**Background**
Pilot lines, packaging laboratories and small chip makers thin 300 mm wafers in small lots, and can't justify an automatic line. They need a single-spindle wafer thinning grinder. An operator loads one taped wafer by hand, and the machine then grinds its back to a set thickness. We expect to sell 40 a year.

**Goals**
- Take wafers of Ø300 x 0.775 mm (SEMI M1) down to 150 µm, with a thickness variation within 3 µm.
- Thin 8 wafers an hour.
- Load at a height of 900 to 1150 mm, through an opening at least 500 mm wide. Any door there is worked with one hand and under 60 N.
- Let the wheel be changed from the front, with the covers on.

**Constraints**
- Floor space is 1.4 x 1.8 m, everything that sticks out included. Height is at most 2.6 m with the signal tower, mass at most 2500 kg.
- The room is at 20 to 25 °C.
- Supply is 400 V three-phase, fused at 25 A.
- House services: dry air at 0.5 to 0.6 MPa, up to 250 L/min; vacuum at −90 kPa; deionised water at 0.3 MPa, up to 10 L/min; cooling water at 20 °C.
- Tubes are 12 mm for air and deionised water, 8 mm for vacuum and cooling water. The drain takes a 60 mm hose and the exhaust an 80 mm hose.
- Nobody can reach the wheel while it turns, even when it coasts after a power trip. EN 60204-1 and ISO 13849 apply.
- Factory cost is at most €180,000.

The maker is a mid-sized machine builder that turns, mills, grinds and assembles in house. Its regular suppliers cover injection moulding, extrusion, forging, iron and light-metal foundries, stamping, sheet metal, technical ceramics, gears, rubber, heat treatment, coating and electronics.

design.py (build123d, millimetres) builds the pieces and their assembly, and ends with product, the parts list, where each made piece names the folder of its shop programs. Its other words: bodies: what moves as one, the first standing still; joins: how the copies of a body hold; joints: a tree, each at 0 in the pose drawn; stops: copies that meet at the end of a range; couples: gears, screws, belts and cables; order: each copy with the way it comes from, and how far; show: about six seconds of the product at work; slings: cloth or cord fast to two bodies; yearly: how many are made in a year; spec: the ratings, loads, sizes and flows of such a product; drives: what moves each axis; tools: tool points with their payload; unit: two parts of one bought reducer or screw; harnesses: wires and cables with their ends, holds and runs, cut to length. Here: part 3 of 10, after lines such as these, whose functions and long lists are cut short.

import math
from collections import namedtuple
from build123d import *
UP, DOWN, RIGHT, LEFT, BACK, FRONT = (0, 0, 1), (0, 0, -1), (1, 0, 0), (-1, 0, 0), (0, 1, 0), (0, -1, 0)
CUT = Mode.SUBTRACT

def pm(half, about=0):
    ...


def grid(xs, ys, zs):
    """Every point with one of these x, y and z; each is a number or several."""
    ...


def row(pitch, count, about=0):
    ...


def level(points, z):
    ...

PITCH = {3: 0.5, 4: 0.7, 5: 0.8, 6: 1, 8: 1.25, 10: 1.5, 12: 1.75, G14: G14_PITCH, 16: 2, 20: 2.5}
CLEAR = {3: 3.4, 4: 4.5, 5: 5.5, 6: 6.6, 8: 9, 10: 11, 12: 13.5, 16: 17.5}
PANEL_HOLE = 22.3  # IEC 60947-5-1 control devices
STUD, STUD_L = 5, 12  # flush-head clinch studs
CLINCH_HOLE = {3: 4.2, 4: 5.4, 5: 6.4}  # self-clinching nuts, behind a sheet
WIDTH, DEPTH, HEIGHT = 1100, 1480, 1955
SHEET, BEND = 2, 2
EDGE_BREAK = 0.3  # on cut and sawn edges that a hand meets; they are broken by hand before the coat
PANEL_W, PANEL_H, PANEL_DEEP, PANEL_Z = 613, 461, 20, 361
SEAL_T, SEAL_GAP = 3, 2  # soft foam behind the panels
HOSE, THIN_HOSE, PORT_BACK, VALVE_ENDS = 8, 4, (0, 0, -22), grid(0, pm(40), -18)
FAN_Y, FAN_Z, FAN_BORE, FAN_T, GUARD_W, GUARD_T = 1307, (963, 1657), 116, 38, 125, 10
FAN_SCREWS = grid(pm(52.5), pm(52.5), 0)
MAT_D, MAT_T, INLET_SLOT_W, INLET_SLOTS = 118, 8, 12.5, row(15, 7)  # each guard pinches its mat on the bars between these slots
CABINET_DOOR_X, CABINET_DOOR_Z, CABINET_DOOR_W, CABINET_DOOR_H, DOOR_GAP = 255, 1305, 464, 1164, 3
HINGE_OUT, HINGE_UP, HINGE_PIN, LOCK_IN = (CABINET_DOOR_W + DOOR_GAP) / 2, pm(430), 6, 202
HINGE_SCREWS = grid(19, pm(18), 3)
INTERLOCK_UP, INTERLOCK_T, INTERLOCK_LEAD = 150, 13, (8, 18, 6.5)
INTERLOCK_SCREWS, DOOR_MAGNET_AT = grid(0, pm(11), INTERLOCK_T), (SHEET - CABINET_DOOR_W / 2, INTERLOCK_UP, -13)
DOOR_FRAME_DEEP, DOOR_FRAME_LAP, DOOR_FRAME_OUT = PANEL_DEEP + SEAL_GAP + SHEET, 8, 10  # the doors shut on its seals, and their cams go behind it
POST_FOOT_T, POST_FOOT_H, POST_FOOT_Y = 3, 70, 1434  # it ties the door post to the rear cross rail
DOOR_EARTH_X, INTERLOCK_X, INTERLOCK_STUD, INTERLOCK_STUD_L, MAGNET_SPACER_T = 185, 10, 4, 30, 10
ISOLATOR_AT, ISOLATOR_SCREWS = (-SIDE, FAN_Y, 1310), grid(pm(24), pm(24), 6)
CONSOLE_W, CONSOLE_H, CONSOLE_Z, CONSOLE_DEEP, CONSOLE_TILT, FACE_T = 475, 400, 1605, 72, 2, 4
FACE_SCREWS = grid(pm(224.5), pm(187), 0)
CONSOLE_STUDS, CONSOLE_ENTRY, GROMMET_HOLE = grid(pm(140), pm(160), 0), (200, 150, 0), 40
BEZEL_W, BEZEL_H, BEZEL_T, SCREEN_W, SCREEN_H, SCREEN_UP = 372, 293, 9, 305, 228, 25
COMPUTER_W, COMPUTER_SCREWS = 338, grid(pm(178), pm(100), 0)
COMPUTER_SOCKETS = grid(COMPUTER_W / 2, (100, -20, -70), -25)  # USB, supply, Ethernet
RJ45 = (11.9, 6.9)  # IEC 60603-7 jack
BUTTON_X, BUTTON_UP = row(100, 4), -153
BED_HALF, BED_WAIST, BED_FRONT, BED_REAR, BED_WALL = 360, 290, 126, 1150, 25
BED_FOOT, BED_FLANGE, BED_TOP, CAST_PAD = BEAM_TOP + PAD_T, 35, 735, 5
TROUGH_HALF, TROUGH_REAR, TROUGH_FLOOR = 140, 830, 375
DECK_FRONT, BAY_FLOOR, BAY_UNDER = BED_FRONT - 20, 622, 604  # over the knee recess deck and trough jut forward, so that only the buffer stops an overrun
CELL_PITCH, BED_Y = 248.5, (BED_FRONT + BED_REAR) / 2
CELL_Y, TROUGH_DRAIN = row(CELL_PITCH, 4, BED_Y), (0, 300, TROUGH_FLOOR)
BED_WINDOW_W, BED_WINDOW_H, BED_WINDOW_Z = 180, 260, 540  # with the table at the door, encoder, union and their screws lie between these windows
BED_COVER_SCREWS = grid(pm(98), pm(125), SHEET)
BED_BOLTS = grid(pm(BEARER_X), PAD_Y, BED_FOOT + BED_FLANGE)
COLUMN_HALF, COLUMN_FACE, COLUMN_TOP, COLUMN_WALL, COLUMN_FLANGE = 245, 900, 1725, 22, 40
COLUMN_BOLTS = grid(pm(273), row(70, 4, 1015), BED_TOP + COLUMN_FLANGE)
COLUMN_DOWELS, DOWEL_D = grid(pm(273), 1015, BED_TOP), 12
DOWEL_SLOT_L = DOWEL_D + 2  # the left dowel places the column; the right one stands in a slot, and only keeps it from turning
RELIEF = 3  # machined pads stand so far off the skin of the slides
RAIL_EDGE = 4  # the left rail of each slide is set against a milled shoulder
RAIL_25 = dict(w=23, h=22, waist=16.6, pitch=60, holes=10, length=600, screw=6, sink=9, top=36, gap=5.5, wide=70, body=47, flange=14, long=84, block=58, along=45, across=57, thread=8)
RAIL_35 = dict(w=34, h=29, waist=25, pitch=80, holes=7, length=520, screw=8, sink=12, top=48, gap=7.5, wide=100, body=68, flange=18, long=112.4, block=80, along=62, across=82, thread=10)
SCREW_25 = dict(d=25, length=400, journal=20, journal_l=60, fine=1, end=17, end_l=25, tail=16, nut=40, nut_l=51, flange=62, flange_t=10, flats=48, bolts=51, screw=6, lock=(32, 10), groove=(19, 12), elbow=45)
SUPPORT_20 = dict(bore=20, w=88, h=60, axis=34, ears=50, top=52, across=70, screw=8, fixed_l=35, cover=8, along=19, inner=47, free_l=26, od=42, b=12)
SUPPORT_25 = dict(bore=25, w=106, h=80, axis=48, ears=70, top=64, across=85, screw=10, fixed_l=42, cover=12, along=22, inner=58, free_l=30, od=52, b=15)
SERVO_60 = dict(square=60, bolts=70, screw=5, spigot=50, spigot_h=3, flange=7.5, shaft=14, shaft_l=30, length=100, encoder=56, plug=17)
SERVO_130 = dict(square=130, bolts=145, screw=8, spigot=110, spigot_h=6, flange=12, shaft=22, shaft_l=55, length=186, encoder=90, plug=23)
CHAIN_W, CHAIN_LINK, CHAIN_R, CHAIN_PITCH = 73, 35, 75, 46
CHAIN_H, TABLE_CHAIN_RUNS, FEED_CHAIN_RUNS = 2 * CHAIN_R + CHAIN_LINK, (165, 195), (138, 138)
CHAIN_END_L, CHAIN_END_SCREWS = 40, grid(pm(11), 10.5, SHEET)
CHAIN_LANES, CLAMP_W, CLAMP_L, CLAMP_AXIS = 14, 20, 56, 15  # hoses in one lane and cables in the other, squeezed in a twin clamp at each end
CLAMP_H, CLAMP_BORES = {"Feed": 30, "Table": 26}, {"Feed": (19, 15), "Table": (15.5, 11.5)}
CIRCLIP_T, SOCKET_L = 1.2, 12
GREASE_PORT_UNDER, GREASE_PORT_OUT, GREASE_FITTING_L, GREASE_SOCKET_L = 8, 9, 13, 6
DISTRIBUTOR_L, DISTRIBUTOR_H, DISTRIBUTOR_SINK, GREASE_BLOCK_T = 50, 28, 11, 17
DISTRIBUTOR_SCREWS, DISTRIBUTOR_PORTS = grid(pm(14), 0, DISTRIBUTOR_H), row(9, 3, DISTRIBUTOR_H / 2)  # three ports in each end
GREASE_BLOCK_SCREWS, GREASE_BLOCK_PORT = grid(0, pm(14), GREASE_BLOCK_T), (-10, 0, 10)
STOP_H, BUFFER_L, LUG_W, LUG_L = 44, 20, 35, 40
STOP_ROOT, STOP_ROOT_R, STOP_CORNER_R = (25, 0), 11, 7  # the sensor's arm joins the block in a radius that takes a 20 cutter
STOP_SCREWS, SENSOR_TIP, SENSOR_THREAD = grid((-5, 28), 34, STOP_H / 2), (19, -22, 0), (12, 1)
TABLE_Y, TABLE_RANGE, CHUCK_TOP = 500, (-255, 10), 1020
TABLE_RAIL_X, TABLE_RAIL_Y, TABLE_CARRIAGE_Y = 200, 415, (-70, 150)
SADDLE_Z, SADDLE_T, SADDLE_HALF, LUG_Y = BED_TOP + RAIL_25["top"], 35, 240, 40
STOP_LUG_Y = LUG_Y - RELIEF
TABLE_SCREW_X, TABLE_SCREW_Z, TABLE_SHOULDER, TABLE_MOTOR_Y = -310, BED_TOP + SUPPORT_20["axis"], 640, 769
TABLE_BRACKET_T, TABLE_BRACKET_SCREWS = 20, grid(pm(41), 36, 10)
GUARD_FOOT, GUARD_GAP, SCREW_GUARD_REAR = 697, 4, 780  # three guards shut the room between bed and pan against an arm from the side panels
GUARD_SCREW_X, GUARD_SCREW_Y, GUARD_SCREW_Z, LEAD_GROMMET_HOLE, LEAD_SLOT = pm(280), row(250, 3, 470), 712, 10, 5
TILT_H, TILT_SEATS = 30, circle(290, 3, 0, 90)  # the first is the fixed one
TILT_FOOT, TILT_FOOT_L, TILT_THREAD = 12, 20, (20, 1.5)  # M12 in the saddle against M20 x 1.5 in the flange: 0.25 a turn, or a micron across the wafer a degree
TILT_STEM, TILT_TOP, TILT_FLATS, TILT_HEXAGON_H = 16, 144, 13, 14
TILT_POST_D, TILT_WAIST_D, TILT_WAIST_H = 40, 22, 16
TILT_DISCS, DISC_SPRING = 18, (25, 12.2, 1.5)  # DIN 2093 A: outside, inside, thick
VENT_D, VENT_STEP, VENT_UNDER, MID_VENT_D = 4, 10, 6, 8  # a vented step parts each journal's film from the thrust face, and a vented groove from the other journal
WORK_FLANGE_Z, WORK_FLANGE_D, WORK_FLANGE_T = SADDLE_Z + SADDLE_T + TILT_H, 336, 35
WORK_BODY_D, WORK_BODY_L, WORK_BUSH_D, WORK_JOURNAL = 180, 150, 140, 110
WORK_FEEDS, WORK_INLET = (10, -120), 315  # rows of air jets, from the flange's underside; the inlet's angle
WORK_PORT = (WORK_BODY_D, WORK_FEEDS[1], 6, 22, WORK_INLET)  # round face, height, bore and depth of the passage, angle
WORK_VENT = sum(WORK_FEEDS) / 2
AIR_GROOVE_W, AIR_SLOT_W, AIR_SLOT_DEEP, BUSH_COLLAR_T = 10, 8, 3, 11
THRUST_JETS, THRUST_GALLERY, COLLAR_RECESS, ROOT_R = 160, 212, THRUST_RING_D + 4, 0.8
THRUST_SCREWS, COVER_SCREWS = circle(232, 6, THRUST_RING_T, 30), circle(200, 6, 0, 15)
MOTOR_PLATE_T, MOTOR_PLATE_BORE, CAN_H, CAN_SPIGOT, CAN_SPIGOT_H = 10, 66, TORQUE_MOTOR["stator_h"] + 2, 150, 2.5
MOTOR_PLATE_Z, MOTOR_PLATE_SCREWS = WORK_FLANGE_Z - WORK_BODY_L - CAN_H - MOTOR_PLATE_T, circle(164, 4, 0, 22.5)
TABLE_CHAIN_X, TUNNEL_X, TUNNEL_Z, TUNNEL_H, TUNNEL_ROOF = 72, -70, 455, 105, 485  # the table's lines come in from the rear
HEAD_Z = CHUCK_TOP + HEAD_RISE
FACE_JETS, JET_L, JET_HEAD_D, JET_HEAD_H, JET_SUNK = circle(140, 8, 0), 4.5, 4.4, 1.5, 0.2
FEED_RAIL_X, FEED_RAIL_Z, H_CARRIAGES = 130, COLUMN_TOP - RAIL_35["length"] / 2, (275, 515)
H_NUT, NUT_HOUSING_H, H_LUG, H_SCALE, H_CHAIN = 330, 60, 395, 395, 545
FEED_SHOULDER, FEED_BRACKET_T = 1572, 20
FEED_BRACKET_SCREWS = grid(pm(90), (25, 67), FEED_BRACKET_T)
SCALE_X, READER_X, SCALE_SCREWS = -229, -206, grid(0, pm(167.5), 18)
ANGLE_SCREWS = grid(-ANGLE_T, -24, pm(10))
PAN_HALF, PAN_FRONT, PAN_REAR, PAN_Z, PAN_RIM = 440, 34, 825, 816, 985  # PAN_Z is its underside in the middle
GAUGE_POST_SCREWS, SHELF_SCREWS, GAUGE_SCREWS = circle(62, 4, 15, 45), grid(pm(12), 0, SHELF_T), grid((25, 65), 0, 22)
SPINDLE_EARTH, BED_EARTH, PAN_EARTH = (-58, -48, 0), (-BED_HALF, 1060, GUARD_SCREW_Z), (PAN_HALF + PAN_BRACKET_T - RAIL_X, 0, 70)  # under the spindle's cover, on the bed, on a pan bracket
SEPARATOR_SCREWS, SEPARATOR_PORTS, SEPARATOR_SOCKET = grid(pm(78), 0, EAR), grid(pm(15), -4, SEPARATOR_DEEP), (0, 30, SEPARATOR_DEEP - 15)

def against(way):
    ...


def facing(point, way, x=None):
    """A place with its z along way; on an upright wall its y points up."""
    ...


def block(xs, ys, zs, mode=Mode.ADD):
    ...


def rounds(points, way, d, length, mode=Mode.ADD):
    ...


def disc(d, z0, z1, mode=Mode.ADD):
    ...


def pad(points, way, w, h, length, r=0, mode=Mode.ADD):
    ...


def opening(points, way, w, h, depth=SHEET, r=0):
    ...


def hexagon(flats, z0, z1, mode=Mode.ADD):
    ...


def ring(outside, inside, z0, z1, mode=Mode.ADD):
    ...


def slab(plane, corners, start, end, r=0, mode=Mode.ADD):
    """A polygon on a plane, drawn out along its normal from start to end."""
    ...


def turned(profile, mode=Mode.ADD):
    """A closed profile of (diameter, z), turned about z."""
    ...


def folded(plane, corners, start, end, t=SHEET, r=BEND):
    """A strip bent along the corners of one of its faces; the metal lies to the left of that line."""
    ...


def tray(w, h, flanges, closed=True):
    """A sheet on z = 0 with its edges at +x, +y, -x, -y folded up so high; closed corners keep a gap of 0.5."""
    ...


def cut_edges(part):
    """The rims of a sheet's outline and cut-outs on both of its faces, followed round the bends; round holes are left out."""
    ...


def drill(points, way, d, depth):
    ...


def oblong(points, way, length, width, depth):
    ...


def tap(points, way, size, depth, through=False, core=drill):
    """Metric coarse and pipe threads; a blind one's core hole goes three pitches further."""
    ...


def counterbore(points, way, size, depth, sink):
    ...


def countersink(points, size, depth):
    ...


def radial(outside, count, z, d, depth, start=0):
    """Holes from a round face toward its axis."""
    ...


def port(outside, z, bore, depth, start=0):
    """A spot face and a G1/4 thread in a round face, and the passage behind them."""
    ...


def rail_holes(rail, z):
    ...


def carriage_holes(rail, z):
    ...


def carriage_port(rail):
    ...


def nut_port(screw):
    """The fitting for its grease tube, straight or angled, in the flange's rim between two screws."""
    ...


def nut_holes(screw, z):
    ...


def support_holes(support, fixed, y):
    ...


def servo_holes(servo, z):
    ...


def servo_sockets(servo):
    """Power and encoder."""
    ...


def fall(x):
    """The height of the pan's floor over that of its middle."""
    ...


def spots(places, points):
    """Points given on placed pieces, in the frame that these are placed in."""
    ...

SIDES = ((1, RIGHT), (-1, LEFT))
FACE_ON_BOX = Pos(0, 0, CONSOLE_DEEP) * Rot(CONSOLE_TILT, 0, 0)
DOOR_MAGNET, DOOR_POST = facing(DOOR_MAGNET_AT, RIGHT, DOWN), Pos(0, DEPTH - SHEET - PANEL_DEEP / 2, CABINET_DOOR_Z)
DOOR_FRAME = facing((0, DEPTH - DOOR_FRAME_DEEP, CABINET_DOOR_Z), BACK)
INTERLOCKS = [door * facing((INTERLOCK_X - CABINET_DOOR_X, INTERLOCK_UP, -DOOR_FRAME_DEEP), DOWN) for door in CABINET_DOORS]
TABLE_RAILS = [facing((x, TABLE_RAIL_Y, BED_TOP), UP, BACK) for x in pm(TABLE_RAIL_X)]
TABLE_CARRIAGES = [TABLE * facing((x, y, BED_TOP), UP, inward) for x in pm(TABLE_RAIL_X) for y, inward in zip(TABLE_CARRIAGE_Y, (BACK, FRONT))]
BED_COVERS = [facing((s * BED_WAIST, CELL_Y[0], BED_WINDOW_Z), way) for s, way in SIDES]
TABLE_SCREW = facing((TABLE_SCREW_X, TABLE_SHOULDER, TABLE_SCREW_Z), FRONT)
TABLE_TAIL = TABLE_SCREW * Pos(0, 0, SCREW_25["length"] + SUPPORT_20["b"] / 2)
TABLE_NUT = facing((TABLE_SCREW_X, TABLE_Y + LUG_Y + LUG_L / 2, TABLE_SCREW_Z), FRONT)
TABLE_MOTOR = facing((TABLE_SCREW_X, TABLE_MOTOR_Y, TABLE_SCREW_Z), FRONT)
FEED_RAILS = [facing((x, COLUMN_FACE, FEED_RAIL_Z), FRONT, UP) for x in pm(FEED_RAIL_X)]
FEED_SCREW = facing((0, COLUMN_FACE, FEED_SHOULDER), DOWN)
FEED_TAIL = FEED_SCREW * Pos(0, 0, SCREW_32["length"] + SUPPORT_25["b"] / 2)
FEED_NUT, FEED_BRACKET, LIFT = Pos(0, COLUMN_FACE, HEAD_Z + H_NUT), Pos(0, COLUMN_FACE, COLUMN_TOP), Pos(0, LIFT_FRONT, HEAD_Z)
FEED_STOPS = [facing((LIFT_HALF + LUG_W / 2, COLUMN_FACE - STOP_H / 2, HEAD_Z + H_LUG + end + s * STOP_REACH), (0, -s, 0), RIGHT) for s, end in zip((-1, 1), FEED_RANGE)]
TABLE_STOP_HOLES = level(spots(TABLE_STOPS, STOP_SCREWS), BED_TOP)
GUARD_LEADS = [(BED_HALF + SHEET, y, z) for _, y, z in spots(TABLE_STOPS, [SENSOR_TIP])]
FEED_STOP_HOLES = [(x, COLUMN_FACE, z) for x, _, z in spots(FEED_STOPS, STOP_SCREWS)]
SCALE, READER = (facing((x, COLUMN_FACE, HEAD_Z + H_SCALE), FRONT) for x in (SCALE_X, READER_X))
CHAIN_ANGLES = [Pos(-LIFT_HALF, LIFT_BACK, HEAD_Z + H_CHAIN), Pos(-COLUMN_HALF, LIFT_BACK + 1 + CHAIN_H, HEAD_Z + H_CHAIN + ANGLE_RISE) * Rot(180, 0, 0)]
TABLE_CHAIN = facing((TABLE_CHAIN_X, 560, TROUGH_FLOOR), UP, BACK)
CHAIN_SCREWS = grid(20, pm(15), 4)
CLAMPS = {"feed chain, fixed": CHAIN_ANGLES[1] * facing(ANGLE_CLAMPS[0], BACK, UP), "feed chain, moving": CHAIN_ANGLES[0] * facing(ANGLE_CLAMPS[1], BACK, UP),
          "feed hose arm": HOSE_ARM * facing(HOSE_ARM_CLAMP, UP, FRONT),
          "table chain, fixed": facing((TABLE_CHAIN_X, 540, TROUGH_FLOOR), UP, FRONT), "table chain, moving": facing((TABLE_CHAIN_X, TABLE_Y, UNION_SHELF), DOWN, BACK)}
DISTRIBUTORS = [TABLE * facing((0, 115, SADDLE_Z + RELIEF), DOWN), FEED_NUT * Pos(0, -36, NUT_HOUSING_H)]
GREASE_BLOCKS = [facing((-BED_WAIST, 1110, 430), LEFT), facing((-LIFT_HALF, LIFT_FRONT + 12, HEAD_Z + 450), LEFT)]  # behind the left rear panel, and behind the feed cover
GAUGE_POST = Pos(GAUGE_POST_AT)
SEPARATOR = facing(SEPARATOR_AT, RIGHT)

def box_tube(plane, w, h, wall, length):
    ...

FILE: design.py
def make_fan_guard():
    with BuildPart() as guard:
        with BuildSketch():
            RectangleRounded(GUARD_W, GUARD_W, 3)
            for r in (59, 45, 31):
                Circle(r, mode=CUT)
                Circle(r - 9)
            Circle(17, mode=CUT)
            Rectangle(GUARD_W - 2, 5)
            Rectangle(5, GUARD_W - 2)
        extrude(amount=GUARD_T)
        disc(MAT_D, 0, MAT_T - 1, CUT)  # room for the filter mat
        countersink(level(FAN_SCREWS, GUARD_T), 4, GUARD_T)
    return guard.part


def make_filter_mat():
    with BuildPart() as mat:
        disc(MAT_D, 0, MAT_T)
    return mat.part


def make_fan_frame():
    with BuildPart() as frame:
        pad([(0, 0, 0), (0, 0, FAN_T - 5)], UP, 120, 120, 5, 6)
        disc(119, 0, FAN_T)
        disc(115.6, 0, FAN_T, CUT)
        block(pm(59), pm(3), (0, 4.5))
        block(pm(3), pm(59), (0, 4.5))
        disc(54, 0, 4.5)
        disc(12, 0, 30)
        drill(FAN_SCREWS, UP, 4, FAN_T)
    return frame.part


def make_fan_rotor():
    with BuildPart() as rotor:
        disc(54, 5, 36)
        with PolarLocations(40, 5):
            with Locations(Pos(0, 0, 21) * Rot(40, 0, 0)):
                Box(32, 34, 1.5)
        disc(12.1, 5, 30.1, CUT)
    return rotor.part


def make_door_post():
    with BuildPart() as post:
        box_tube(Plane.XY, 40, PANEL_DEEP, SHEET, CABINET_DOOR_H + 2 * DOOR_GAP)
    return post.part


def make_door_frame():
    """The rebate of both cabinet doors: its rim is welded to the hood, and its middle bar to the post"""
    with BuildPart() as frame:
        tray(2 * (CABINET_DOOR_X + DOOR_FRAME_OUT) + CABINET_DOOR_W, CABINET_DOOR_H + 2 * DOOR_FRAME_OUT, [DOOR_FRAME_DEEP - SHEET] * 4)
        opening(grid(pm(CABINET_DOOR_X), 0, 0), UP, CABINET_DOOR_W - 2 * DOOR_FRAME_LAP, CABINET_DOOR_H - 2 * DOOR_FRAME_LAP, r=6)
        drill(spots([DOOR_FRAME.inverse() * switch for switch in INTERLOCKS], level(INTERLOCK_SCREWS, 0)), UP, INTERLOCK_STUD, SHEET)
    return frame.part


def make_door_seal():
    with BuildPart() as seal:
        pad([(0, 0, 0)], UP, CABINET_DOOR_W + 5, CABINET_DOOR_H + 5, SEAL_T, 2)
        opening([(0, 0, 0)], UP, CABINET_DOOR_W - 2 * DOOR_FRAME_LAP, CABINET_DOOR_H - 2 * DOOR_FRAME_LAP, SEAL_T, 6)
    return seal.part


def make_post_foot():
    back = DEPTH - DOOR_FRAME_DEEP - POST_FOOT_Y
    with BuildPart() as foot:
        folded(Plane.YZ, [(-14, 0), (back, 0), (back, POST_FOOT_H)], *pm(25), POST_FOOT_T, POST_FOOT_T)
        with BuildSketch():
            SlotCenterToCenter(4, CLEAR[6], rotation=90)
        extrude(amount=POST_FOOT_T, mode=CUT)
    return foot.part


def make_cabinet_door():
    with BuildPart() as door:
        with Locations(Rot(180, 0, 0)):
            tray(CABINET_DOOR_W, CABINET_DOOR_H, [PANEL_DEEP] * 4)
        drill([(HINGE_OUT - x, up + y, 0) for up in HINGE_UP for x, y, _ in HINGE_SCREWS], DOWN, CLINCH_HOLE[4], SHEET)
        drill([(-LOCK_IN, 0, 0)], DOWN, PANEL_HOLE, SHEET)
        drill([(DOOR_EARTH_X, 0, 0)], DOWN, STUD, SHEET)
        drill(spots([DOOR_MAGNET], level(INTERLOCK_SCREWS, 0)), LEFT, INTERLOCK_STUD, SHEET)
    return door.part


def make_interlock_case(spacer=0):
    """The coded switch and its magnet have the same case; the magnet's spacer is one body with it"""
    x, y, _ = INTERLOCK_LEAD
    with BuildPart() as case:
        pad([(x, 0, 0)], UP, 26, 2 * y, INTERLOCK_T, 2)
        if spacer:
            pad([(0, 0, 0)], DOWN, 10, 2 * y, spacer, 2)
        drill(INTERLOCK_SCREWS, DOWN, CLEAR[4], INTERLOCK_T + spacer)
    return case.part


def make_hinge_fixed_leaf():
    with BuildPart() as leaf:
        block((1.5, 28), pm(30), (0, 3))
        rounds([(0, -30, HINGE_PIN)], BACK, 11, 60)
        block(pm(7), pm(15.1), (0, 12), CUT)
        rounds([(0, -30, HINGE_PIN)], BACK, 6, 60)
        drill(HINGE_SCREWS, DOWN, CLEAR[4], 3)
    return leaf.part


def make_hinge_door_leaf():
    with BuildPart() as leaf:
        block((-28, -7), pm(30), (0, 3))
        block((-8, -1.5), pm(15), (0, 3))
        rounds([(0, -15, HINGE_PIN)], BACK, 11, 30)
        drill([(0, -15, HINGE_PIN)], BACK, 6.1, 30)
        drill([(-x, y, z) for x, y, z in HINGE_SCREWS], DOWN, CLEAR[4], 3)
    return leaf.part


def make_lock_housing():
    with BuildPart() as housing:
        turned([(12.1, -21.9), (22, -21.9), (22, 0), (28, 0), (26, 4), (12.1, 4)])
    return housing.part


def make_lock_plug():
    behind = -DOOR_FRAME_DEEP
    with BuildPart() as plug:
        disc(12, behind, 4)
        pad([(0, 0, behind)], DOWN, 8, 8, 2.8)
        block(pm(1), pm(4), (-4, 4), CUT)
        disc(6, behind - 3, behind + 10, CUT)
    return plug.part


def make_lock_cam():
    with BuildPart() as cam:
        pad([(-19, 0, 0)], DOWN, 56, 18, 3, 4)
        opening([(0, 0, 0)], DOWN, 8.1, 8.1, 3)
        for s, _ in SIDES:  # ramps, which draw the door on to its seal
            slab(Plane.YZ, [(3 * s, 0), (9 * s, 0), (9 * s, -1.8)], -47, -10, mode=CUT)
    return cam.part


def make_isolator_body():
    with BuildPart() as body:
        pad([(0, 0, -SHEET)], DOWN, 58, 58, 48, 4)
        disc(8.1, -30.1, 0, CUT)
        for s in (-1, 1):
            opening(grid(row(12, 4), s * 29, -30), (0, -s, 0), 7, 7, 6)  # three poles and the earth terminal
        drill(level(ISOLATOR_SCREWS, -SHEET), DOWN, 4, 12)
    return body.part


def make_isolator_plate():
    with BuildPart() as plate:
        pad([(0, 0, 0)], UP, 64, 64, 6, 4)
        disc(8.1, 0, 6, CUT)
        countersink(ISOLATOR_SCREWS, 4, 6)
    return plate.part


def make_isolator_knob():
    with BuildPart() as knob:
        disc(8, -30, 7)
        disc(38, 6.1, 14)
        pad([(0, 0, 14)], UP, 12, 44, 18, 4)
    return knob.part

# ================================================================ Console
def make_console_box():
    with BuildPart() as box:
        tray(CONSOLE_W, CONSOLE_H, [CONSOLE_DEEP + 10] * 4)
        split(bisect_by=Plane(FACE_ON_BOX).offset(-FACE_T), keep=Keep.BOTTOM)
        drill(CONSOLE_STUDS, UP, CLEAR[STUD], SHEET)
        drill([CONSOLE_ENTRY], UP, GROMMET_HOLE + 20, SHEET)
    return box.part


def make_console_lug():
    with BuildPart() as lug:
        block(pm(11), pm(10), (-8, 0))
        tap([(0, 0, 0)], DOWN, 4, 8, through=True)
    return lug.part


def make_console_face(deburred=True):
    with BuildPart() as face:
        pad([(0, 0, 0)], DOWN, CONSOLE_W, CONSOLE_H, FACE_T, 1)
        with Locations((0, SCREEN_UP)):
            opening([(0, 0, 0)], DOWN, 340, 262, FACE_T, 2)
            drill(COMPUTER_SCREWS, DOWN, CLEAR[4], FACE_T)
        drill(grid(BUTTON_X, BUTTON_UP, 0), DOWN, PANEL_HOLE, FACE_T)
        countersink(FACE_SCREWS, 4, FACE_T)
        if deburred:
            chamfer(cut_edges(face.part), EDGE_BREAK)
    return face.part


def make_touch_computer():
    with BuildPart() as computer:
        pad([(0, 0, 0)], UP, BEZEL_W, BEZEL_H, BEZEL_T, 2)
        chamfer(computer.edges().group_by(Axis.Z)[-1], 1)
        pad([(0, 0, 0)], DOWN, COMPUTER_W, 260, 42, 4)
        for socket, size in zip(COMPUTER_SOCKETS, ((12.5, 5.1), (12, 9), RJ45)):
            opening([socket], LEFT, *size, 14)
        opening([(0, 0, BEZEL_T)], DOWN, SCREEN_W + 2, SCREEN_H + 2, 3)
        drill(COMPUTER_SCREWS, UP, 4, 7)
    return computer.part


def make_touch_screen():
    with BuildPart() as screen:
        pad([(0, 0, BEZEL_T - 3)], UP, SCREEN_W, SCREEN_H, 2.5)
    return screen.part


def make_button_body():
    with BuildPart() as body:
        turned([(0, -30), (22, -30), (22, 0), (26, 0), (25, 2.2), (16.1, 2.2), (16.1, -10), (0, -10)])
        pad(grid(row(5, 4), 0, -30), DOWN, 0.5, 2.8, 7)
    return body.part


def make_button_cap():
    with BuildPart() as cap:
        turned([(0, -8), (16, -8), (16, 4.2), (23, 4.2), (23, 6), (21, 7), (0, 7)])
    return cap.part


def make_stop_guard():
    with BuildPart() as guard:
        with BuildSketch() as outline:
            Circle(39)
            Rectangle(80, 62, mode=Mode.INTERSECT)
            fillet(outline.vertices(), 8)
        extrude(amount=38)
        with BuildSketch(Plane.XY.offset(2)):
            offset(outline.sketch, -3)
        extrude(amount=36, mode=CUT)
        opening([(0, -31, 38)], BACK, 34, 36, 62, 6)  # notches for the fingers
        disc(PANEL_HOLE, 0, 2, CUT)
    return guard.part


def make_stop_body():
    with BuildPart() as body:
        disc(29.5, 0, 11)
        disc(22, -20, 0)
        disc(16.1, -5, 11, CUT)
    return body.part


def make_stop_contacts():
    with BuildPart() as contacts:
        pad([(0, 0, -14)], DOWN, 30, 38, 33, 2)
        disc(22, -20, -14, CUT)
    return contacts.part


def make_stop_head():
    with BuildPart() as head:
        turned([(0, 0), (16, 0), (16, 16), (28, 16), (30, 24), (40, 26), (40, 37), (0, 37)])
        fillet(head.edges().group_by(Axis.Z)[-1], 4)
    return head.part


def make_grommet(sheet, hole=GROMMET_HOLE, bore=GROMMET_HOLE - 6, lip=3):
    with BuildPart() as grommet:
        ring(hole + 6, bore, 0, 2)
        ring(hole, bore, -sheet, 0)
        ring(hole + 2 * lip, bore, -sheet - 2, -sheet)
    return grommet.part


# ================================================================ Bed and column
def make_bed():
    deck, length = BED_TOP - CAST_PAD, BED_REAR - BED_FRONT
    under, front = deck - 35, BED_FRONT + BED_WALL
    cell_w, cell_x = BED_WAIST - TROUGH_HALF - 2 * BED_WALL, pm((BED_WAIST + TROUGH_HALF) / 2)
    with BuildPart() as bed:
        with Locations((0, -BED_Y, -BED_FOOT)):
            pad([(0, BED_Y, BED_FOOT)], UP, 2 * BED_WAIST, length, deck - BED_FOOT)
            pad([(0, BED_Y, BED_FOOT)], UP, 2 * BED_HALF, length, BED_FLANGE, 20)
            pad([(0, (DECK_FRONT + BED_REAR) / 2, under)], UP, 2 * BED_HALF, BED_REAR - DECK_FRONT, BED_FLANGE, 20)
            pad([(0, BED_FRONT, BAY_UNDER)], UP, 2 * (TROUGH_HALF + BED_WALL), 2 * (BED_FRONT - DECK_FRONT), under - BAY_UNDER, 15)
            pad(grid(0, row(CELL_PITCH, 3, BED_Y), BED_FOOT), UP, 2 * BED_HALF - 10, 20, deck - BED_FOOT, 8)  # outer ribs
            pad(grid(pm(TABLE_RAIL_X), TABLE_RAIL_Y, deck), UP, 44, RAIL_25["length"], CAST_PAD)
            block((-TABLE_RAIL_X - 22, -TABLE_RAIL_X - RAIL_25["w"] / 2), pm(RAIL_25["length"] / 2, TABLE_RAIL_Y), (deck, BED_TOP + RAIL_EDGE))
            pad([(TABLE_SCREW_X, 234, deck)], UP, 100, 50, CAST_PAD, 5)
            pad([(TABLE_SCREW_X, 704, deck)], UP, 100, 140, CAST_PAD, 5)
            pad([(298, 415, deck)], UP, 124, 450, CAST_PAD, 5)  # stops and gauge post
            pad([(0, 1015, deck)], UP, 600, 270, CAST_PAD, 10)
            opening([(0, (front + TROUGH_REAR) / 2, BED_TOP)], DOWN, 2 * TROUGH_HALF, TROUGH_REAR - front, BED_TOP - TROUGH_FLOOR, 20)
            opening([(0, DECK_FRONT + BED_WALL + 40, BED_TOP)], DOWN, 2 * TROUGH_HALF, 80, BED_TOP - BAY_FLOOR, 20)
            # Cored from below and from the sides
            opening([(0, (front + TROUGH_REAR) / 2, BED_FOOT)], UP, 2 * TROUGH_HALF, TROUGH_REAR - front, TROUGH_FLOOR - BED_WALL - BED_FOOT, 20)
            opening([(0, (TROUGH_REAR + BED_REAR) / 2, BED_FOOT)], UP, 2 * TROUGH_HALF, BED_REAR - TROUGH_REAR - 2 * BED_WALL, under - BED_FOOT, 20)
            opening(grid(cell_x, CELL_Y, BED_FOOT), UP, cell_w, 228.5, under - BED_FOOT, 20)
            for s, way in SIDES:
                drill(grid(s * BED_WAIST, CELL_Y[1:], 500), against(way), 120, BED_WALL)  # also for lifting hooks
            opening([(-BED_WAIST, CELL_Y[0], BED_WINDOW_Z)], RIGHT, BED_WINDOW_W, BED_WINDOW_H, 2 * BED_WAIST, 30)
            drill([TROUGH_DRAIN], DOWN, 40, BED_WALL)  # a weeping union drips on to the middle tray, which has a leak sensor
            opening([(TUNNEL_X, TROUGH_REAR - 20, TUNNEL_ROOF - TUNNEL_H / 2)], BACK, 110, TUNNEL_H, BED_REAR - TROUGH_REAR + 20, 25)  # for the table's lines
            drill(BED_BOLTS, DOWN, CLEAR[16], BED_FLANGE)
            tap(level(COLUMN_BOLTS, BED_TOP), DOWN, 16, 34)
            drill(COLUMN_DOWELS, DOWN, DOWEL_D, 25)
            tap(spots(TABLE_RAILS, rail_holes(RAIL_25, 0)) + spots([GAUGE_POST], level(GAUGE_POST_SCREWS, 0)), DOWN, 6, 16)
            tap(level(spots([TABLE_SCREW], support_holes(SUPPORT_20, True, 0)) + spots([TABLE_TAIL], support_holes(SUPPORT_20, False, 0))
                      + spots([TABLE_MOTOR], TABLE_BRACKET_SCREWS), BED_TOP) + TABLE_STOP_HOLES, DOWN, 8, 20)
            tap(spots([TABLE_CHAIN], level(CHAIN_SCREWS, 0)), DOWN, 6, 14)
            tap([tuple(CLAMPS["table chain, fixed"].position)], DOWN, 5, 12)
            tap(spots(GREASE_BLOCKS[:1], level(GREASE_BLOCK_SCREWS, 0)), RIGHT, 4, 10)
            for (s, way), cover in zip(SIDES, BED_COVERS):
                tap(grid(s * BED_HALF, GUARD_SCREW_Y, GUARD_SCREW_Z) + spots([cover], level(BED_COVER_SCREWS, 0)), against(way), 6, 14)
            tap(grid(GUARD_SCREW_X, DECK_FRONT, GUARD_SCREW_Z), BACK, 6, 14)
            tap(spots([SEPARATOR], level(SEPARATOR_SCREWS, 0)), LEFT, 6, 14)
            tap([BED_EARTH], RIGHT, 5, 12)
    return bed.part


def make_bed_cover():
    with BuildPart() as cover:
        pad([(0, 0, 0)], UP, BED_WINDOW_W + 40, BED_WINDOW_H + 30, SHEET, 8)
        drill(BED_COVER_SCREWS, DOWN, CLEAR[6], SHEET)
    return cover.part


def make_column():
    front, seat, top = COLUMN_FACE + CAST_PAD, COLUMN_FACE + SUPPORT_25["axis"], COLUMN_TOP - 30
    inside, back = COLUMN_HALF - COLUMN_WALL, BED_REAR - COLUMN_WALL
    with BuildPart() as column:
        with Locations((0, -COLUMN_FACE, -BED_TOP)):
            pad([(0, (front + BED_REAR) / 2, BED_TOP)], UP, 2 * COLUMN_HALF, BED_REAR - front, COLUMN_TOP - BED_TOP, 5)
            pad([(0, 1015, BED_TOP)], UP, 600, 270, COLUMN_FLANGE, 10)
            for y in pm(70, 1015):
                slab(Plane.XZ, [(-295, BED_TOP + COLUMN_FLANGE), (295, BED_TOP + COLUMN_FLANGE), (240, 950), (-240, 950)], -y - 9, 9 - y)  # gussets
            pad(grid(pm(FEED_RAIL_X), COLUMN_FACE, FEED_RAIL_Z), BACK, 56, RAIL_35["length"], 2 * CAST_PAD)
            block((-FEED_RAIL_X - 28, -FEED_RAIL_X - RAIL_35["w"] / 2), (COLUMN_FACE - RAIL_EDGE, front), pm(RAIL_35["length"] / 2, FEED_RAIL_Z))
            pad([(SCALE_X, COLUMN_FACE, HEAD_Z + H_SCALE)], BACK, 28, 370, 2 * CAST_PAD, 5)
            pad([(x, COLUMN_FACE, z) for x, _, z in spots(FEED_STOPS, [(10, 0, 0)])], BACK, 62, 100, 2 * CAST_PAD, 5)
            opening([(0, seat + CAST_PAD - 50, COLUMN_TOP)], DOWN, 140, 100, 500, 10)  # the screw's channel
            pad([(0, seat, FEED_SHOULDER + 25), (0, seat, FEED_TAIL.position.Z)], BACK, 112, 60, CAST_PAD, 5)
            for s in (-1, 1):
                rear = [(inside, front + 28), (inside, back), (9, back)]
                for cell, z0, z1 in (([(9, front + 28), *rear], BED_TOP, 1190), ([(9, seat + 32), (95, seat + 32), (95, front + 28), *rear], 1210, top)):
                    slab(Plane.XY, [(s * x, y) for x, y in cell[::s]], z0, z1, 15, CUT)
            opening(grid(pm(116), BED_REAR, (970, 1450)), FRONT, 120, 260, COLUMN_WALL, 50)  # core windows
            drill(grid(pm(130), 1050, 1190), UP, 100, 20)
            drill(COLUMN_BOLTS, DOWN, CLEAR[16], COLUMN_FLANGE)
            drill(COLUMN_DOWELS[:1], UP, DOWEL_D, COLUMN_FLANGE)
            oblong(COLUMN_DOWELS[1:], UP, DOWEL_SLOT_L, DOWEL_D, COLUMN_FLANGE)
            tap(spots(FEED_RAILS, rail_holes(RAIL_35, 0)) + FEED_STOP_HOLES, BACK, 8, 20)
            tap(spots([SCALE], level(SCALE_SCREWS, 0)), BACK, 4, 12)
            foot = -SUPPORT_25["axis"]
            tap(spots([FEED_SCREW], support_holes(SUPPORT_25, True, foot)) + spots([FEED_TAIL], support_holes(SUPPORT_25, False, foot)), BACK, 10, 23)
            tap(spots([FEED_BRACKET], level(FEED_BRACKET_SCREWS, 0)), DOWN, 10, 20)
            tap(grid(pm(160), 1040, COLUMN_TOP), DOWN, 20, 30, through=True)  # for eye bolts
            tap(spots(CHAIN_ANGLES[1:], [(0, y, z) for _, y, z in ANGLE_SCREWS]), RIGHT, 6, 15)
    return column.part


# ================================================================ Guides, screws and motors of both slides
def rail_bar(rail, length, play=0, mode=Mode.ADD):
    w, n, h = rail["w"] / 2 + play, rail["waist"] / 2 + play, rail["h"]
    half = [(w, 0), (w, 0.45 * h), (n, 0.58 * h), (n, 0.68 * h), (w, 0.8 * h), (w, h + play)]
    slab(Plane.YZ, half + [(-y, z) for y, z in half[::-1]], -length / 2, length / 2, mode=mode)


def make_rail(rail):
    with BuildPart() as bar:
        rail_bar(rail, rail["length"])
        counterbore(rail_holes(rail, rail["h"]), DOWN, rail["screw"], rail["h"], rail["sink"])
    return bar.part


def grease_nipple(point, way):
    with Locations(facing(point, way)):  # DIN 71412 A, M6
        hexagon(7, 0, 3)
        turned([(0, 3), (4.5, 3), (4.5, 6), (6.5, 7), (6.5, 8), (4, 10), (0, 10)])


def grease_sockets(points, way):
    rounds(points, way, 8, GREASE_SOCKET_L)
    drill(points, way, THIN_HOSE, GREASE_SOCKET_L)


def make_grease_block():
    with BuildPart() as anchor:
        pad([(0, 0, 0)], UP, 20, 40, GREASE_BLOCK_T, 2)
        grease_nipple((0, 0, GREASE_BLOCK_T), UP)
        grease_sockets([GREASE_BLOCK_PORT], LEFT)
        drill(GREASE_BLOCK_SCREWS, DOWN, CLEAR[4], GREASE_BLOCK_T)
    return anchor.part


def make_grease_distributor():
    """Its pistons, which deal the grease to each outlet in turn, are left out"""
    with BuildPart() as distributor:
        pad([(0, 0, 0)], UP, DISTRIBUTOR_L, 20, DISTRIBUTOR_H, 2)
        for s, way in SIDES:
            grease_sockets(grid(s * DISTRIBUTOR_L / 2, 0, DISTRIBUTOR_PORTS), way)
        counterbore(DISTRIBUTOR_SCREWS, DOWN, 4, DISTRIBUTOR_H, DISTRIBUTOR_SINK)
    return distributor.part


def make_carriage(rail):
    with BuildPart() as carriage:
        block(pm(rail["block"] / 2), pm(rail["body"] / 2), (rail["gap"], rail["top"]))
        block(pm(rail["block"] / 2), pm(rail["wide"] / 2), (rail["top"] - rail["flange"], rail["top"]))
        block(pm(rail["long"] / 2), pm(rail["body"] / 2 - 1), (rail["gap"], rail["top"] - 2))  # end caps with wipers
        with Locations(carriage_port(rail)):  # grease adaptor: the tube goes into either side, and the other stays shut
            block((-GREASE_PORT_OUT, 5), pm(GREASE_FITTING_L - GREASE_SOCKET_L), pm(5))
            for s, way in ((1, BACK), (-1, FRONT)):
                grease_sockets([(0, s * (GREASE_FITTING_L - GREASE_SOCKET_L), 0)], way)
        rail_bar(rail, rail["long"], 0.1, CUT)
        drill(carriage_holes(rail, rail["top"]), DOWN, rail["thread"], rail["flange"])
    return carriage.part


def make_ball_screw(screw):
    with BuildPart() as spindle:
        disc(screw["d"], 0, screw["length"])
        disc(screw["journal"], -screw["journal_l"], 0)
        disc(screw["journal"] + 0.01, 0, screw["length"] + screw["tail"])  # k5, for the free bearing
        disc(screw["end"], -screw["journal_l"] - screw["end_l"], 0)
        floor, seat = screw["groove"]
        ring(screw["d"], floor, screw["length"] + seat, screw["length"] + seat + CIRCLIP_T + 0.1, CUT)
    return spindle.part


def make_circlip(screw):
    inner = screw["groove"][0] / 2
    with BuildPart() as circlip:  # DIN 471
        rounds([(0, 0.5, 0)], UP, 2 * inner + 4.4, CIRCLIP_T)
        pad([(0, -inner - 1, 0)], UP, 11.6, 5.5, CIRCLIP_T, 1)
        disc(2 * inner, 0, CIRCLIP_T, CUT)
        block(pm(1.8), (-2 * inner, 0), (0, CIRCLIP_T), CUT)
        drill(grid(pm(3.8), -inner - 1.5, 0), UP, 2, CIRCLIP_T)
    return circlip.part


def make_ball_nut(screw):
    with BuildPart() as nut:
        disc(screw["flange"], -screw["flange_t"], 0)
        block(pm(screw["flange"]), pm(screw["flats"] / 2), pm(screw["flange_t"]), Mode.INTERSECT)
        disc(screw["nut"] - 0.03, 0, screw["nut_l"] - screw["flange_t"])
        with Locations(nut_port(screw)):
            hexagon(8.5, -4, GREASE_FITTING_L - GREASE_SOCKET_L)
            grease_sockets([(0, 0, GREASE_FITTING_L - GREASE_SOCKET_L)], UP)
        disc(screw["d"] + 0.4, -screw["flange_t"], screw["nut_l"], CUT)
        drill(nut_holes(screw, 0), DOWN, CLEAR[screw["screw"]], screw["flange_t"])
    return nut.part


def make_lock_nut(thread, d, high):
    with BuildPart() as nut:
        ring(d, thread, 0, high)
        with PolarLocations(d / 2, 4):
            block(pm(2), pm(2.5), (0, high), CUT)
        with PolarLocations(d / 2, 2, 45), Locations(facing((0, 0, high / 2), LEFT)):  # locking screws, which press brass pads into the thread
            disc(5, 0, 1, CUT)
            hexagon(2.5, 1, 3, CUT)
    return nut.part


def support_block(support, zs, fixed):
    foot = -support["axis"]
    block(pm(support["w"] / 2), (foot, foot + support["ears"]), zs)
    block(pm(support["top"] / 2), (foot, foot + support["h"]), zs)
    drill(support_holes(support, fixed, foot), BACK, CLEAR[support["screw"]], support["h"])


def make_fixed_support(support):
    end = -2 - support["fixed_l"]
    with BuildPart() as housing:
        support_block(support, (end, -2), True)
        pad([(0, 0, end)], DOWN, support["top"] - 2, support["top"] - 2, support["cover"])
        disc(1.4 * support["bore"] + 3.1, -support["inner"], 0, CUT)
        disc(support["od"] + 0.06, end, end + 2 * support["b"], CUT)
    return housing.part


def make_fixed_bearing(support):
    """A pair of angular-contact bearings between their two spacers; rings, balls and spacers are one piece"""
    end = -2 - support["fixed_l"]
    with BuildPart() as inner:
        ring(1.4 * support["bore"] + 3, support["bore"], -support["inner"], 0)
        ring(support["od"], support["bore"], end, end + 2 * support["b"])
    return inner.part


def make_free_support(support):
    with BuildPart() as housing:
        support_block(support, pm(support["free_l"] / 2), False)
        disc(support["od"] + 0.06, *pm(support["free_l"]), CUT)
    return housing.part


def make_free_bearing(support):
    """A deep-groove bearing that floats in its support; rings and balls are one piece"""
    with BuildPart() as bearing:
        ring(support["od"], support["bore"], *pm(support["b"] / 2))
    return bearing.part


def make_coupling(d, length, hub, screw, servo):
    with BuildPart() as coupling:
        ring(d - 10, d - 12, 0, length)
        ring(d, screw["end"], 0, hub)
        ring(d, servo["shaft"], length - hub, length)
        for z in row((length - 2 * hub) / 4, 4, length / 2):
            ring(d - 2, d - 11, *pm(1, z))
        for z in (6, length - 6):  # each hub is slit, and drawn shut by a sunk screw
            block((0, d), pm(0.6), pm(6, z), CUT)
            with Locations(facing((d / 2 - 6, -8, z), FRONT)):
                disc(9, 0, d, CUT)
                hexagon(4, -3, 0, CUT)
    return coupling.part


def plug_socket(point, way, d=12):
    rounds([point], way, d, SOCKET_L)
    drill([Vector(point) + Vector(way) * 3], way, d - 3, SOCKET_L)
    rounds([point], way, d - 7, SOCKET_L - 1)  # contact insert


def make_servo_case(servo):
    square, length, encoder = servo["square"], servo["length"], servo["encoder"]
    with BuildPart() as case:
        block(pm(square / 2), pm(square / 2), (0.3 * encoder - length, 0))
        chamfer(case.edges().filter_by(Axis.Z), 0.06 * square)
        block(pm(encoder / 2), pm(encoder / 2), (-length, 0.3 * encoder - length))
        disc(servo["spigot"] - 0.03, 0, servo["spigot_h"])
        drill(servo_holes(servo, -servo["flange"]), DOWN, 2 * CLEAR[servo["screw"]] + 2, length)
        drill(servo_holes(servo, 0), DOWN, CLEAR[servo["screw"]], servo["flange"])
        with PolarLocations(servo["bolts"] / 2, 4, 45):
            block((0, square), pm(CLEAR[servo["screw"]] + 1), (-length, -servo["flange"]), CUT)
        for socket, d in zip(servo_sockets(servo), (servo["plug"], 12)):
            plug_socket(socket, BACK, d)
        disc(servo["shaft"] + 0.1, -0.75 * length - 0.1, servo["spigot_h"], CUT)
    return case.part


def make_servo_shaft(servo):
    with BuildPart() as shaft:
        disc(servo["shaft"], -0.75 * servo["length"], servo["shaft_l"])
    return shaft.part


def make_table_motor_bracket():
    with BuildPart() as bracket:
        block(pm(50), (-SUPPORT_20["axis"], 36), (0, TABLE_BRACKET_T))
        disc(SERVO_60["spigot"], 0, TABLE_BRACKET_T, CUT)
        tap(servo_holes(SERVO_60, 0), UP, 5, TABLE_BRACKET_T, through=True)
        counterbore(TABLE_BRACKET_SCREWS, FRONT, 8, 70, 15)
    return bracket.part


def make_side_guard(x, rear, leads=()):
    """It stands on a side of the bed, up to the pan."""
    with BuildPart() as guard:
        with Locations((0, -BED_FRONT, -GUARD_FOOT)):
            block((0, SHEET), (DECK_FRONT - SHEET, rear), (GUARD_FOOT, PAN_Z + fall(x) - GUARD_GAP))
            fillet(guard.edges().filter_by(Axis.X), 4)
            drill(grid(0, GUARD_SCREW_Y, GUARD_SCREW_Z), RIGHT, CLEAR[6], SHEET)
            for _, y, z in leads:
                drill([(0, y, z)], RIGHT, LEAD_GROMMET_HOLE, SHEET)
                block((0, SHEET), pm(LEAD_SLOT / 2, y), (z, PAN_Z), CUT)  # the lead slips in from above
    return guard.part


def make_screw_guard():
    return make_side_guard(-BED_HALF, SCREW_GUARD_REAR)


def make_buffer_guard():
    return make_side_guard(BED_HALF, PAN_REAR, GUARD_LEADS)


def make_front_guard():
    high = PAN_Z - GUARD_GAP - GUARD_FOOT
    with BuildPart() as guard:
        slab(Plane.XZ, [(-BED_HALF, 0), (BED_HALF, 0), *((x, high + fall(x)) for x in pm(-BED_HALF))], 0, SHEET, 4)
        with Locations((0, 0, -GUARD_FOOT)):
            drill(grid(GUARD_SCREW_X, 0, GUARD_SCREW_Z), FRONT, CLEAR[6], SHEET)
    return guard.part


def make_feed_motor_bracket():
    with BuildPart() as bracket:
        pad([(0, 7.5, 0)], UP, 210, 145, FEED_BRACKET_T, 8)
        disc(SERVO_130["spigot"], 0, FEED_BRACKET_T, CUT)
        tap(servo_holes(SERVO_130, 0), UP, 8, FEED_BRACKET_T, through=True)
        drill(FEED_BRACKET_SCREWS, DOWN, CLEAR[10], FEED_BRACKET_T)
    return bracket.part


def make_stop_block():
    """Carries a buffer along the travel, and a limit sensor that sees the slide's lug from the side."""
    with BuildPart() as stop:
        with BuildSketch() as outline:
            Polygon((-17, 0), STOP_ROOT, (STOP_ROOT[0], -38), (40, -38), (40, 45), (-17, 45), align=None)
            fillet(outline.vertices().sort_by_distance(STOP_ROOT)[1:], STOP_CORNER_R)
            fillet(outline.vertices().sort_by_distance(STOP_ROOT)[0], STOP_ROOT_R)
        extrude(amount=STOP_H / 2, both=True)
        drill(STOP_SCREWS, DOWN, CLEAR[8], STOP_H)
        tap([(0, 0, 0)], BACK, 6, 20)
        drill([SENSOR_TIP], RIGHT, SENSOR_THREAD[0], 25)
    return stop.part


def make_buffer():
    with BuildPart() as buffer:
        disc(25, 0, BUFFER_L)
        disc(6, -18, 0)
    return buffer.part


def make_limit_sensor():
    with BuildPart() as sensor:
        disc(SENSOR_THREAD[0], 0, 42)
        disc(10.5, 42, 60)
        hexagon(17, 21, 25)
    return sensor.part


def make_drag_chain(lower, upper):
    """Its fixed end is on z = 0 at the origin; the straight runs are so long."""
    def loop(inset):
        with BuildSketch(Plane.XZ) as side:
            with Locations((lower, CHAIN_H / 2)):
                Circle(CHAIN_H / 2 - inset)
                Circle(CHAIN_H / 2 - CHAIN_LINK + inset, mode=CUT)
                Rectangle(CHAIN_H, CHAIN_H, align=(Align.MAX, Align.CENTER), mode=CUT)
            for run, z in ((lower, CHAIN_LINK / 2), (upper, CHAIN_H - CHAIN_LINK / 2)):
                with Locations((lower - run / 2, z)):
                    Rectangle(run, CHAIN_LINK - 2 * inset)
        return side.sketch

    with BuildPart() as chain:
        extrude(loop(0), amount=CHAIN_W / 2, both=True)
        extrude(loop(4), amount=57 / 2, both=True, mode=CUT)
        for run, z in ((lower, 0), (upper, CHAIN_H - CHAIN_LINK)):  # open between the links' bars
            for k in range(int((run - 30) // CHAIN_PITCH)):
                opening([(lower - CHAIN_PITCH * (k + 0.5), 0, z)], UP, 26, 57, CHAIN_LINK)
        with Locations(*[Pos(lower, 0, CHAIN_H / 2) * Rot(0, a, 0) for a in row(36, 5)]):
            block((CHAIN_R - 25, CHAIN_H), pm(57 / 2), pm(11), CUT)
        block((0, 36), pm(57 / 2), (4, CHAIN_LINK), CUT)
        block(pm(18, lower - upper + 18), pm(57 / 2), (CHAIN_H - CHAIN_LINK, CHAIN_H), CUT)
        drill(CHAIN_SCREWS, DOWN, CLEAR[6], 4)
    return chain.part


def make_line_clamp(axis):
    """One screw between the bundles draws it shut on both. Its hinged halves and their rubber linings are one body"""
    with BuildPart() as clamp:
        pad([(0, 0, 0)], UP, CLAMP_W, CLAMP_L, CLAMP_H[axis], 3)
        for y, d in zip(pm(CHAIN_LANES), CLAMP_BORES[axis]):
            drill([(-CLAMP_W / 2, y, CLAMP_AXIS)], RIGHT, d, CLAMP_W)
        disc(CLEAR[5], 0, CLAMP_H[axis], CUT)
    return clamp.part


def make_chain_end():
    """A pair of these takes a drag chain's moving end; the last link's pivots in their cheeks are left out"""
    with BuildPart() as bracket:
        folded(Plane.YZ, [(0, CHAIN_LINK - 5), (0, 0), (17, 0)], *pm(CHAIN_END_L / 2))
        drill(CHAIN_END_SCREWS, DOWN, CLEAR[5], SHEET)
    return bracket.part


# ================================================================ Table and work spindle
def make_saddle():
    with BuildPart() as saddle:
        pad([(0, 42.5, RELIEF)], UP, 2 * SADDLE_HALF, 315, SADDLE_T - 2 * RELIEF, 10)
        pad(grid(pm(TABLE_RAIL_X), sum(TABLE_CARRIAGE_Y) / 2, 0), UP, RAIL_25["wide"], 296, RELIEF, 5)
        rounds(level(TILT_SEATS, SADDLE_T), DOWN, 50, RELIEF)
        pad([(-SADDLE_HALF - 55, LUG_Y - RELIEF / 2, SADDLE_T - RELIEF)], DOWN, 110, LUG_L - RELIEF, 62)  # nut lug
        pad([(TABLE_SCREW_X, LUG_Y + LUG_L / 2, TABLE_SCREW_Z - SADDLE_Z)], FRONT, SCREW_25["flange"] + 2, SCREW_25["flats"] + 2, RELIEF, 5)
        pad([(SADDLE_HALF + LUG_W / 2, STOP_LUG_Y, SADDLE_T - RELIEF)], DOWN, LUG_W, LUG_L, 62)  # stop lug
        disc(WORK_BODY_D + 10, 0, SADDLE_T, CUT)
        tap(TILT_SEATS, UP, 12, SADDLE_T, through=True)
        with Locations((0, -TABLE_Y, -SADDLE_Z)):
            counterbore(spots(TABLE_CARRIAGES, carriage_holes(RAIL_25, RAIL_25["top"] + SADDLE_T)), DOWN, 8, SADDLE_T, 12)
            tap(spots(DISTRIBUTORS[:1], level(DISTRIBUTOR_SCREWS, 0)), UP, 4, 10)
            with Locations(TABLE_NUT):
                disc(SCREW_25["nut"], 0, LUG_L, CUT)
                tap(nut_holes(SCREW_25, 0), UP, 6, 18)
    return saddle.part

def make_tilt_post():
    """Its waist bends as the two screws tilt the work spindle, so that the flange stays flat."""
    with BuildPart() as post:
        ring(TILT_POST_D, CLEAR[12], 0, TILT_H)
        chamfer(post.edges().filter_by(GeomType.CIRCLE).group_by(SortBy.RADIUS)[-1], 0.5)
        ring(TILT_POST_D, TILT_WAIST_D, *pm(TILT_WAIST_H / 2, TILT_H / 2), CUT)
    return post.part


def make_tilt_screw():
    """A differential screw. Its hexagon stands between table cover and chuck, where a spanner reaches it from the loading door."""
    fine, top = TILT_THREAD[0], TILT_H + WORK_FLANGE_T
    with BuildPart() as screw:
        turned([(0, -TILT_FOOT_L), (TILT_FOOT - 2, -TILT_FOOT_L), (TILT_FOOT, 1 - TILT_FOOT_L), (TILT_FOOT, TILT_H + 4), (fine - 2, TILT_H + 4), (fine, TILT_H + 5),
                (fine, top), (TILT_STEM, top + 2), (TILT_STEM, TILT_TOP - TILT_HEXAGON_H), (0, TILT_TOP - TILT_HEXAGON_H)])
        hexagon(TILT_FLATS, TILT_TOP - TILT_HEXAGON_H, TILT_TOP)
    return screw.part


def make_tilt_spring():
    """Discs in series between saddle and flange: they keep both threads of a tilt screw on one flank, and their friction keeps it set."""
    outside, inside, thick = DISC_SPRING
    high = TILT_H / TILT_DISCS
    half = [(outside, 0), (outside, thick), (inside + 1, high), (inside, high), (inside, high - thick), (outside - 1, 0)]
    with BuildPart() as stack:
        with Locations(*grid(0, 0, row(2 * high, TILT_DISCS // 2, TILT_H / 2 - high))):
            turned(half)
            turned([(d, 2 * high - z) for d, z in half[::-1]])
    return stack.part


def make_work_housing():
    seat = WORK_FLANGE_T - BUSH_COLLAR_T
    with BuildPart() as housing:
        turned([(WORK_BUSH_D, CAN_SPIGOT_H + 0.5 - WORK_BODY_L), (CAN_SPIGOT, CAN_SPIGOT_H + 0.5 - WORK_BODY_L), (CAN_SPIGOT, -WORK_BODY_L),
                (WORK_BODY_D - 2, -WORK_BODY_L), (WORK_BODY_D, 1 - WORK_BODY_L), (WORK_BODY_D, 0), (WORK_FLANGE_D, 0),
                (WORK_FLANGE_D, WORK_FLANGE_T), (COLLAR_RECESS, WORK_FLANGE_T), (COLLAR_RECESS, seat), (WORK_BUSH_D + 2, seat), (WORK_BUSH_D, seat - 2)])
        ring(THRUST_JETS + 8, THRUST_JETS - 8, seat - 4, seat, CUT)  # feeds the bush's thrust jets
        drill(TILT_SEATS[:1], UP, CLEAR[12], WORK_FLANGE_T)
        drill(TILT_SEATS[1:], UP, TILT_THREAD[0], WORK_FLANGE_T)
        tap(level(THRUST_SCREWS, seat), DOWN, 8, seat, through=True)
        tap(level(MOTOR_PLATE_SCREWS, -WORK_BODY_L), UP, 6, 15)
        port(*WORK_PORT)  # bearing air
        radial(WORK_BODY_D, 1, WORK_VENT, MID_VENT_D, 22, 180)  # vent
        radial(WORK_FLANGE_D, 1, WORK_FEEDS[0], 10 - PITCH[10], 100)  # gallery to both thrust faces, plugged
        radial(WORK_FLANGE_D, 1, WORK_FEEDS[0], 10, 14)
        drill(grid((THRUST_JETS / 2, THRUST_GALLERY / 2), 0, WORK_FLANGE_T), DOWN, 4, WORK_FLANGE_T - WORK_FEEDS[0])
    return housing.part


def jet_holes(points, way, depth):
    """From a thrust face to the air behind it, tapped for an orifice whose head seals on the counterbore's floor."""
    drill(points, way, 3 - PITCH[3], depth)
    drill(points, way, JET_HEAD_D + 0.1, JET_SUNK + JET_HEAD_H)
    tap(points, way, 3, JET_L + 1.5)


def roots(shaft, *corners):
    """A radius in each of these inside corners, given as (diameter, z)."""
    fillet([edge for edge in shaft.edges().filter_by(GeomType.CIRCLE) for corner in corners if math.dist(corner, (2 * edge.radius, edge.arc_center.Z)) < 0.001], ROOT_R)
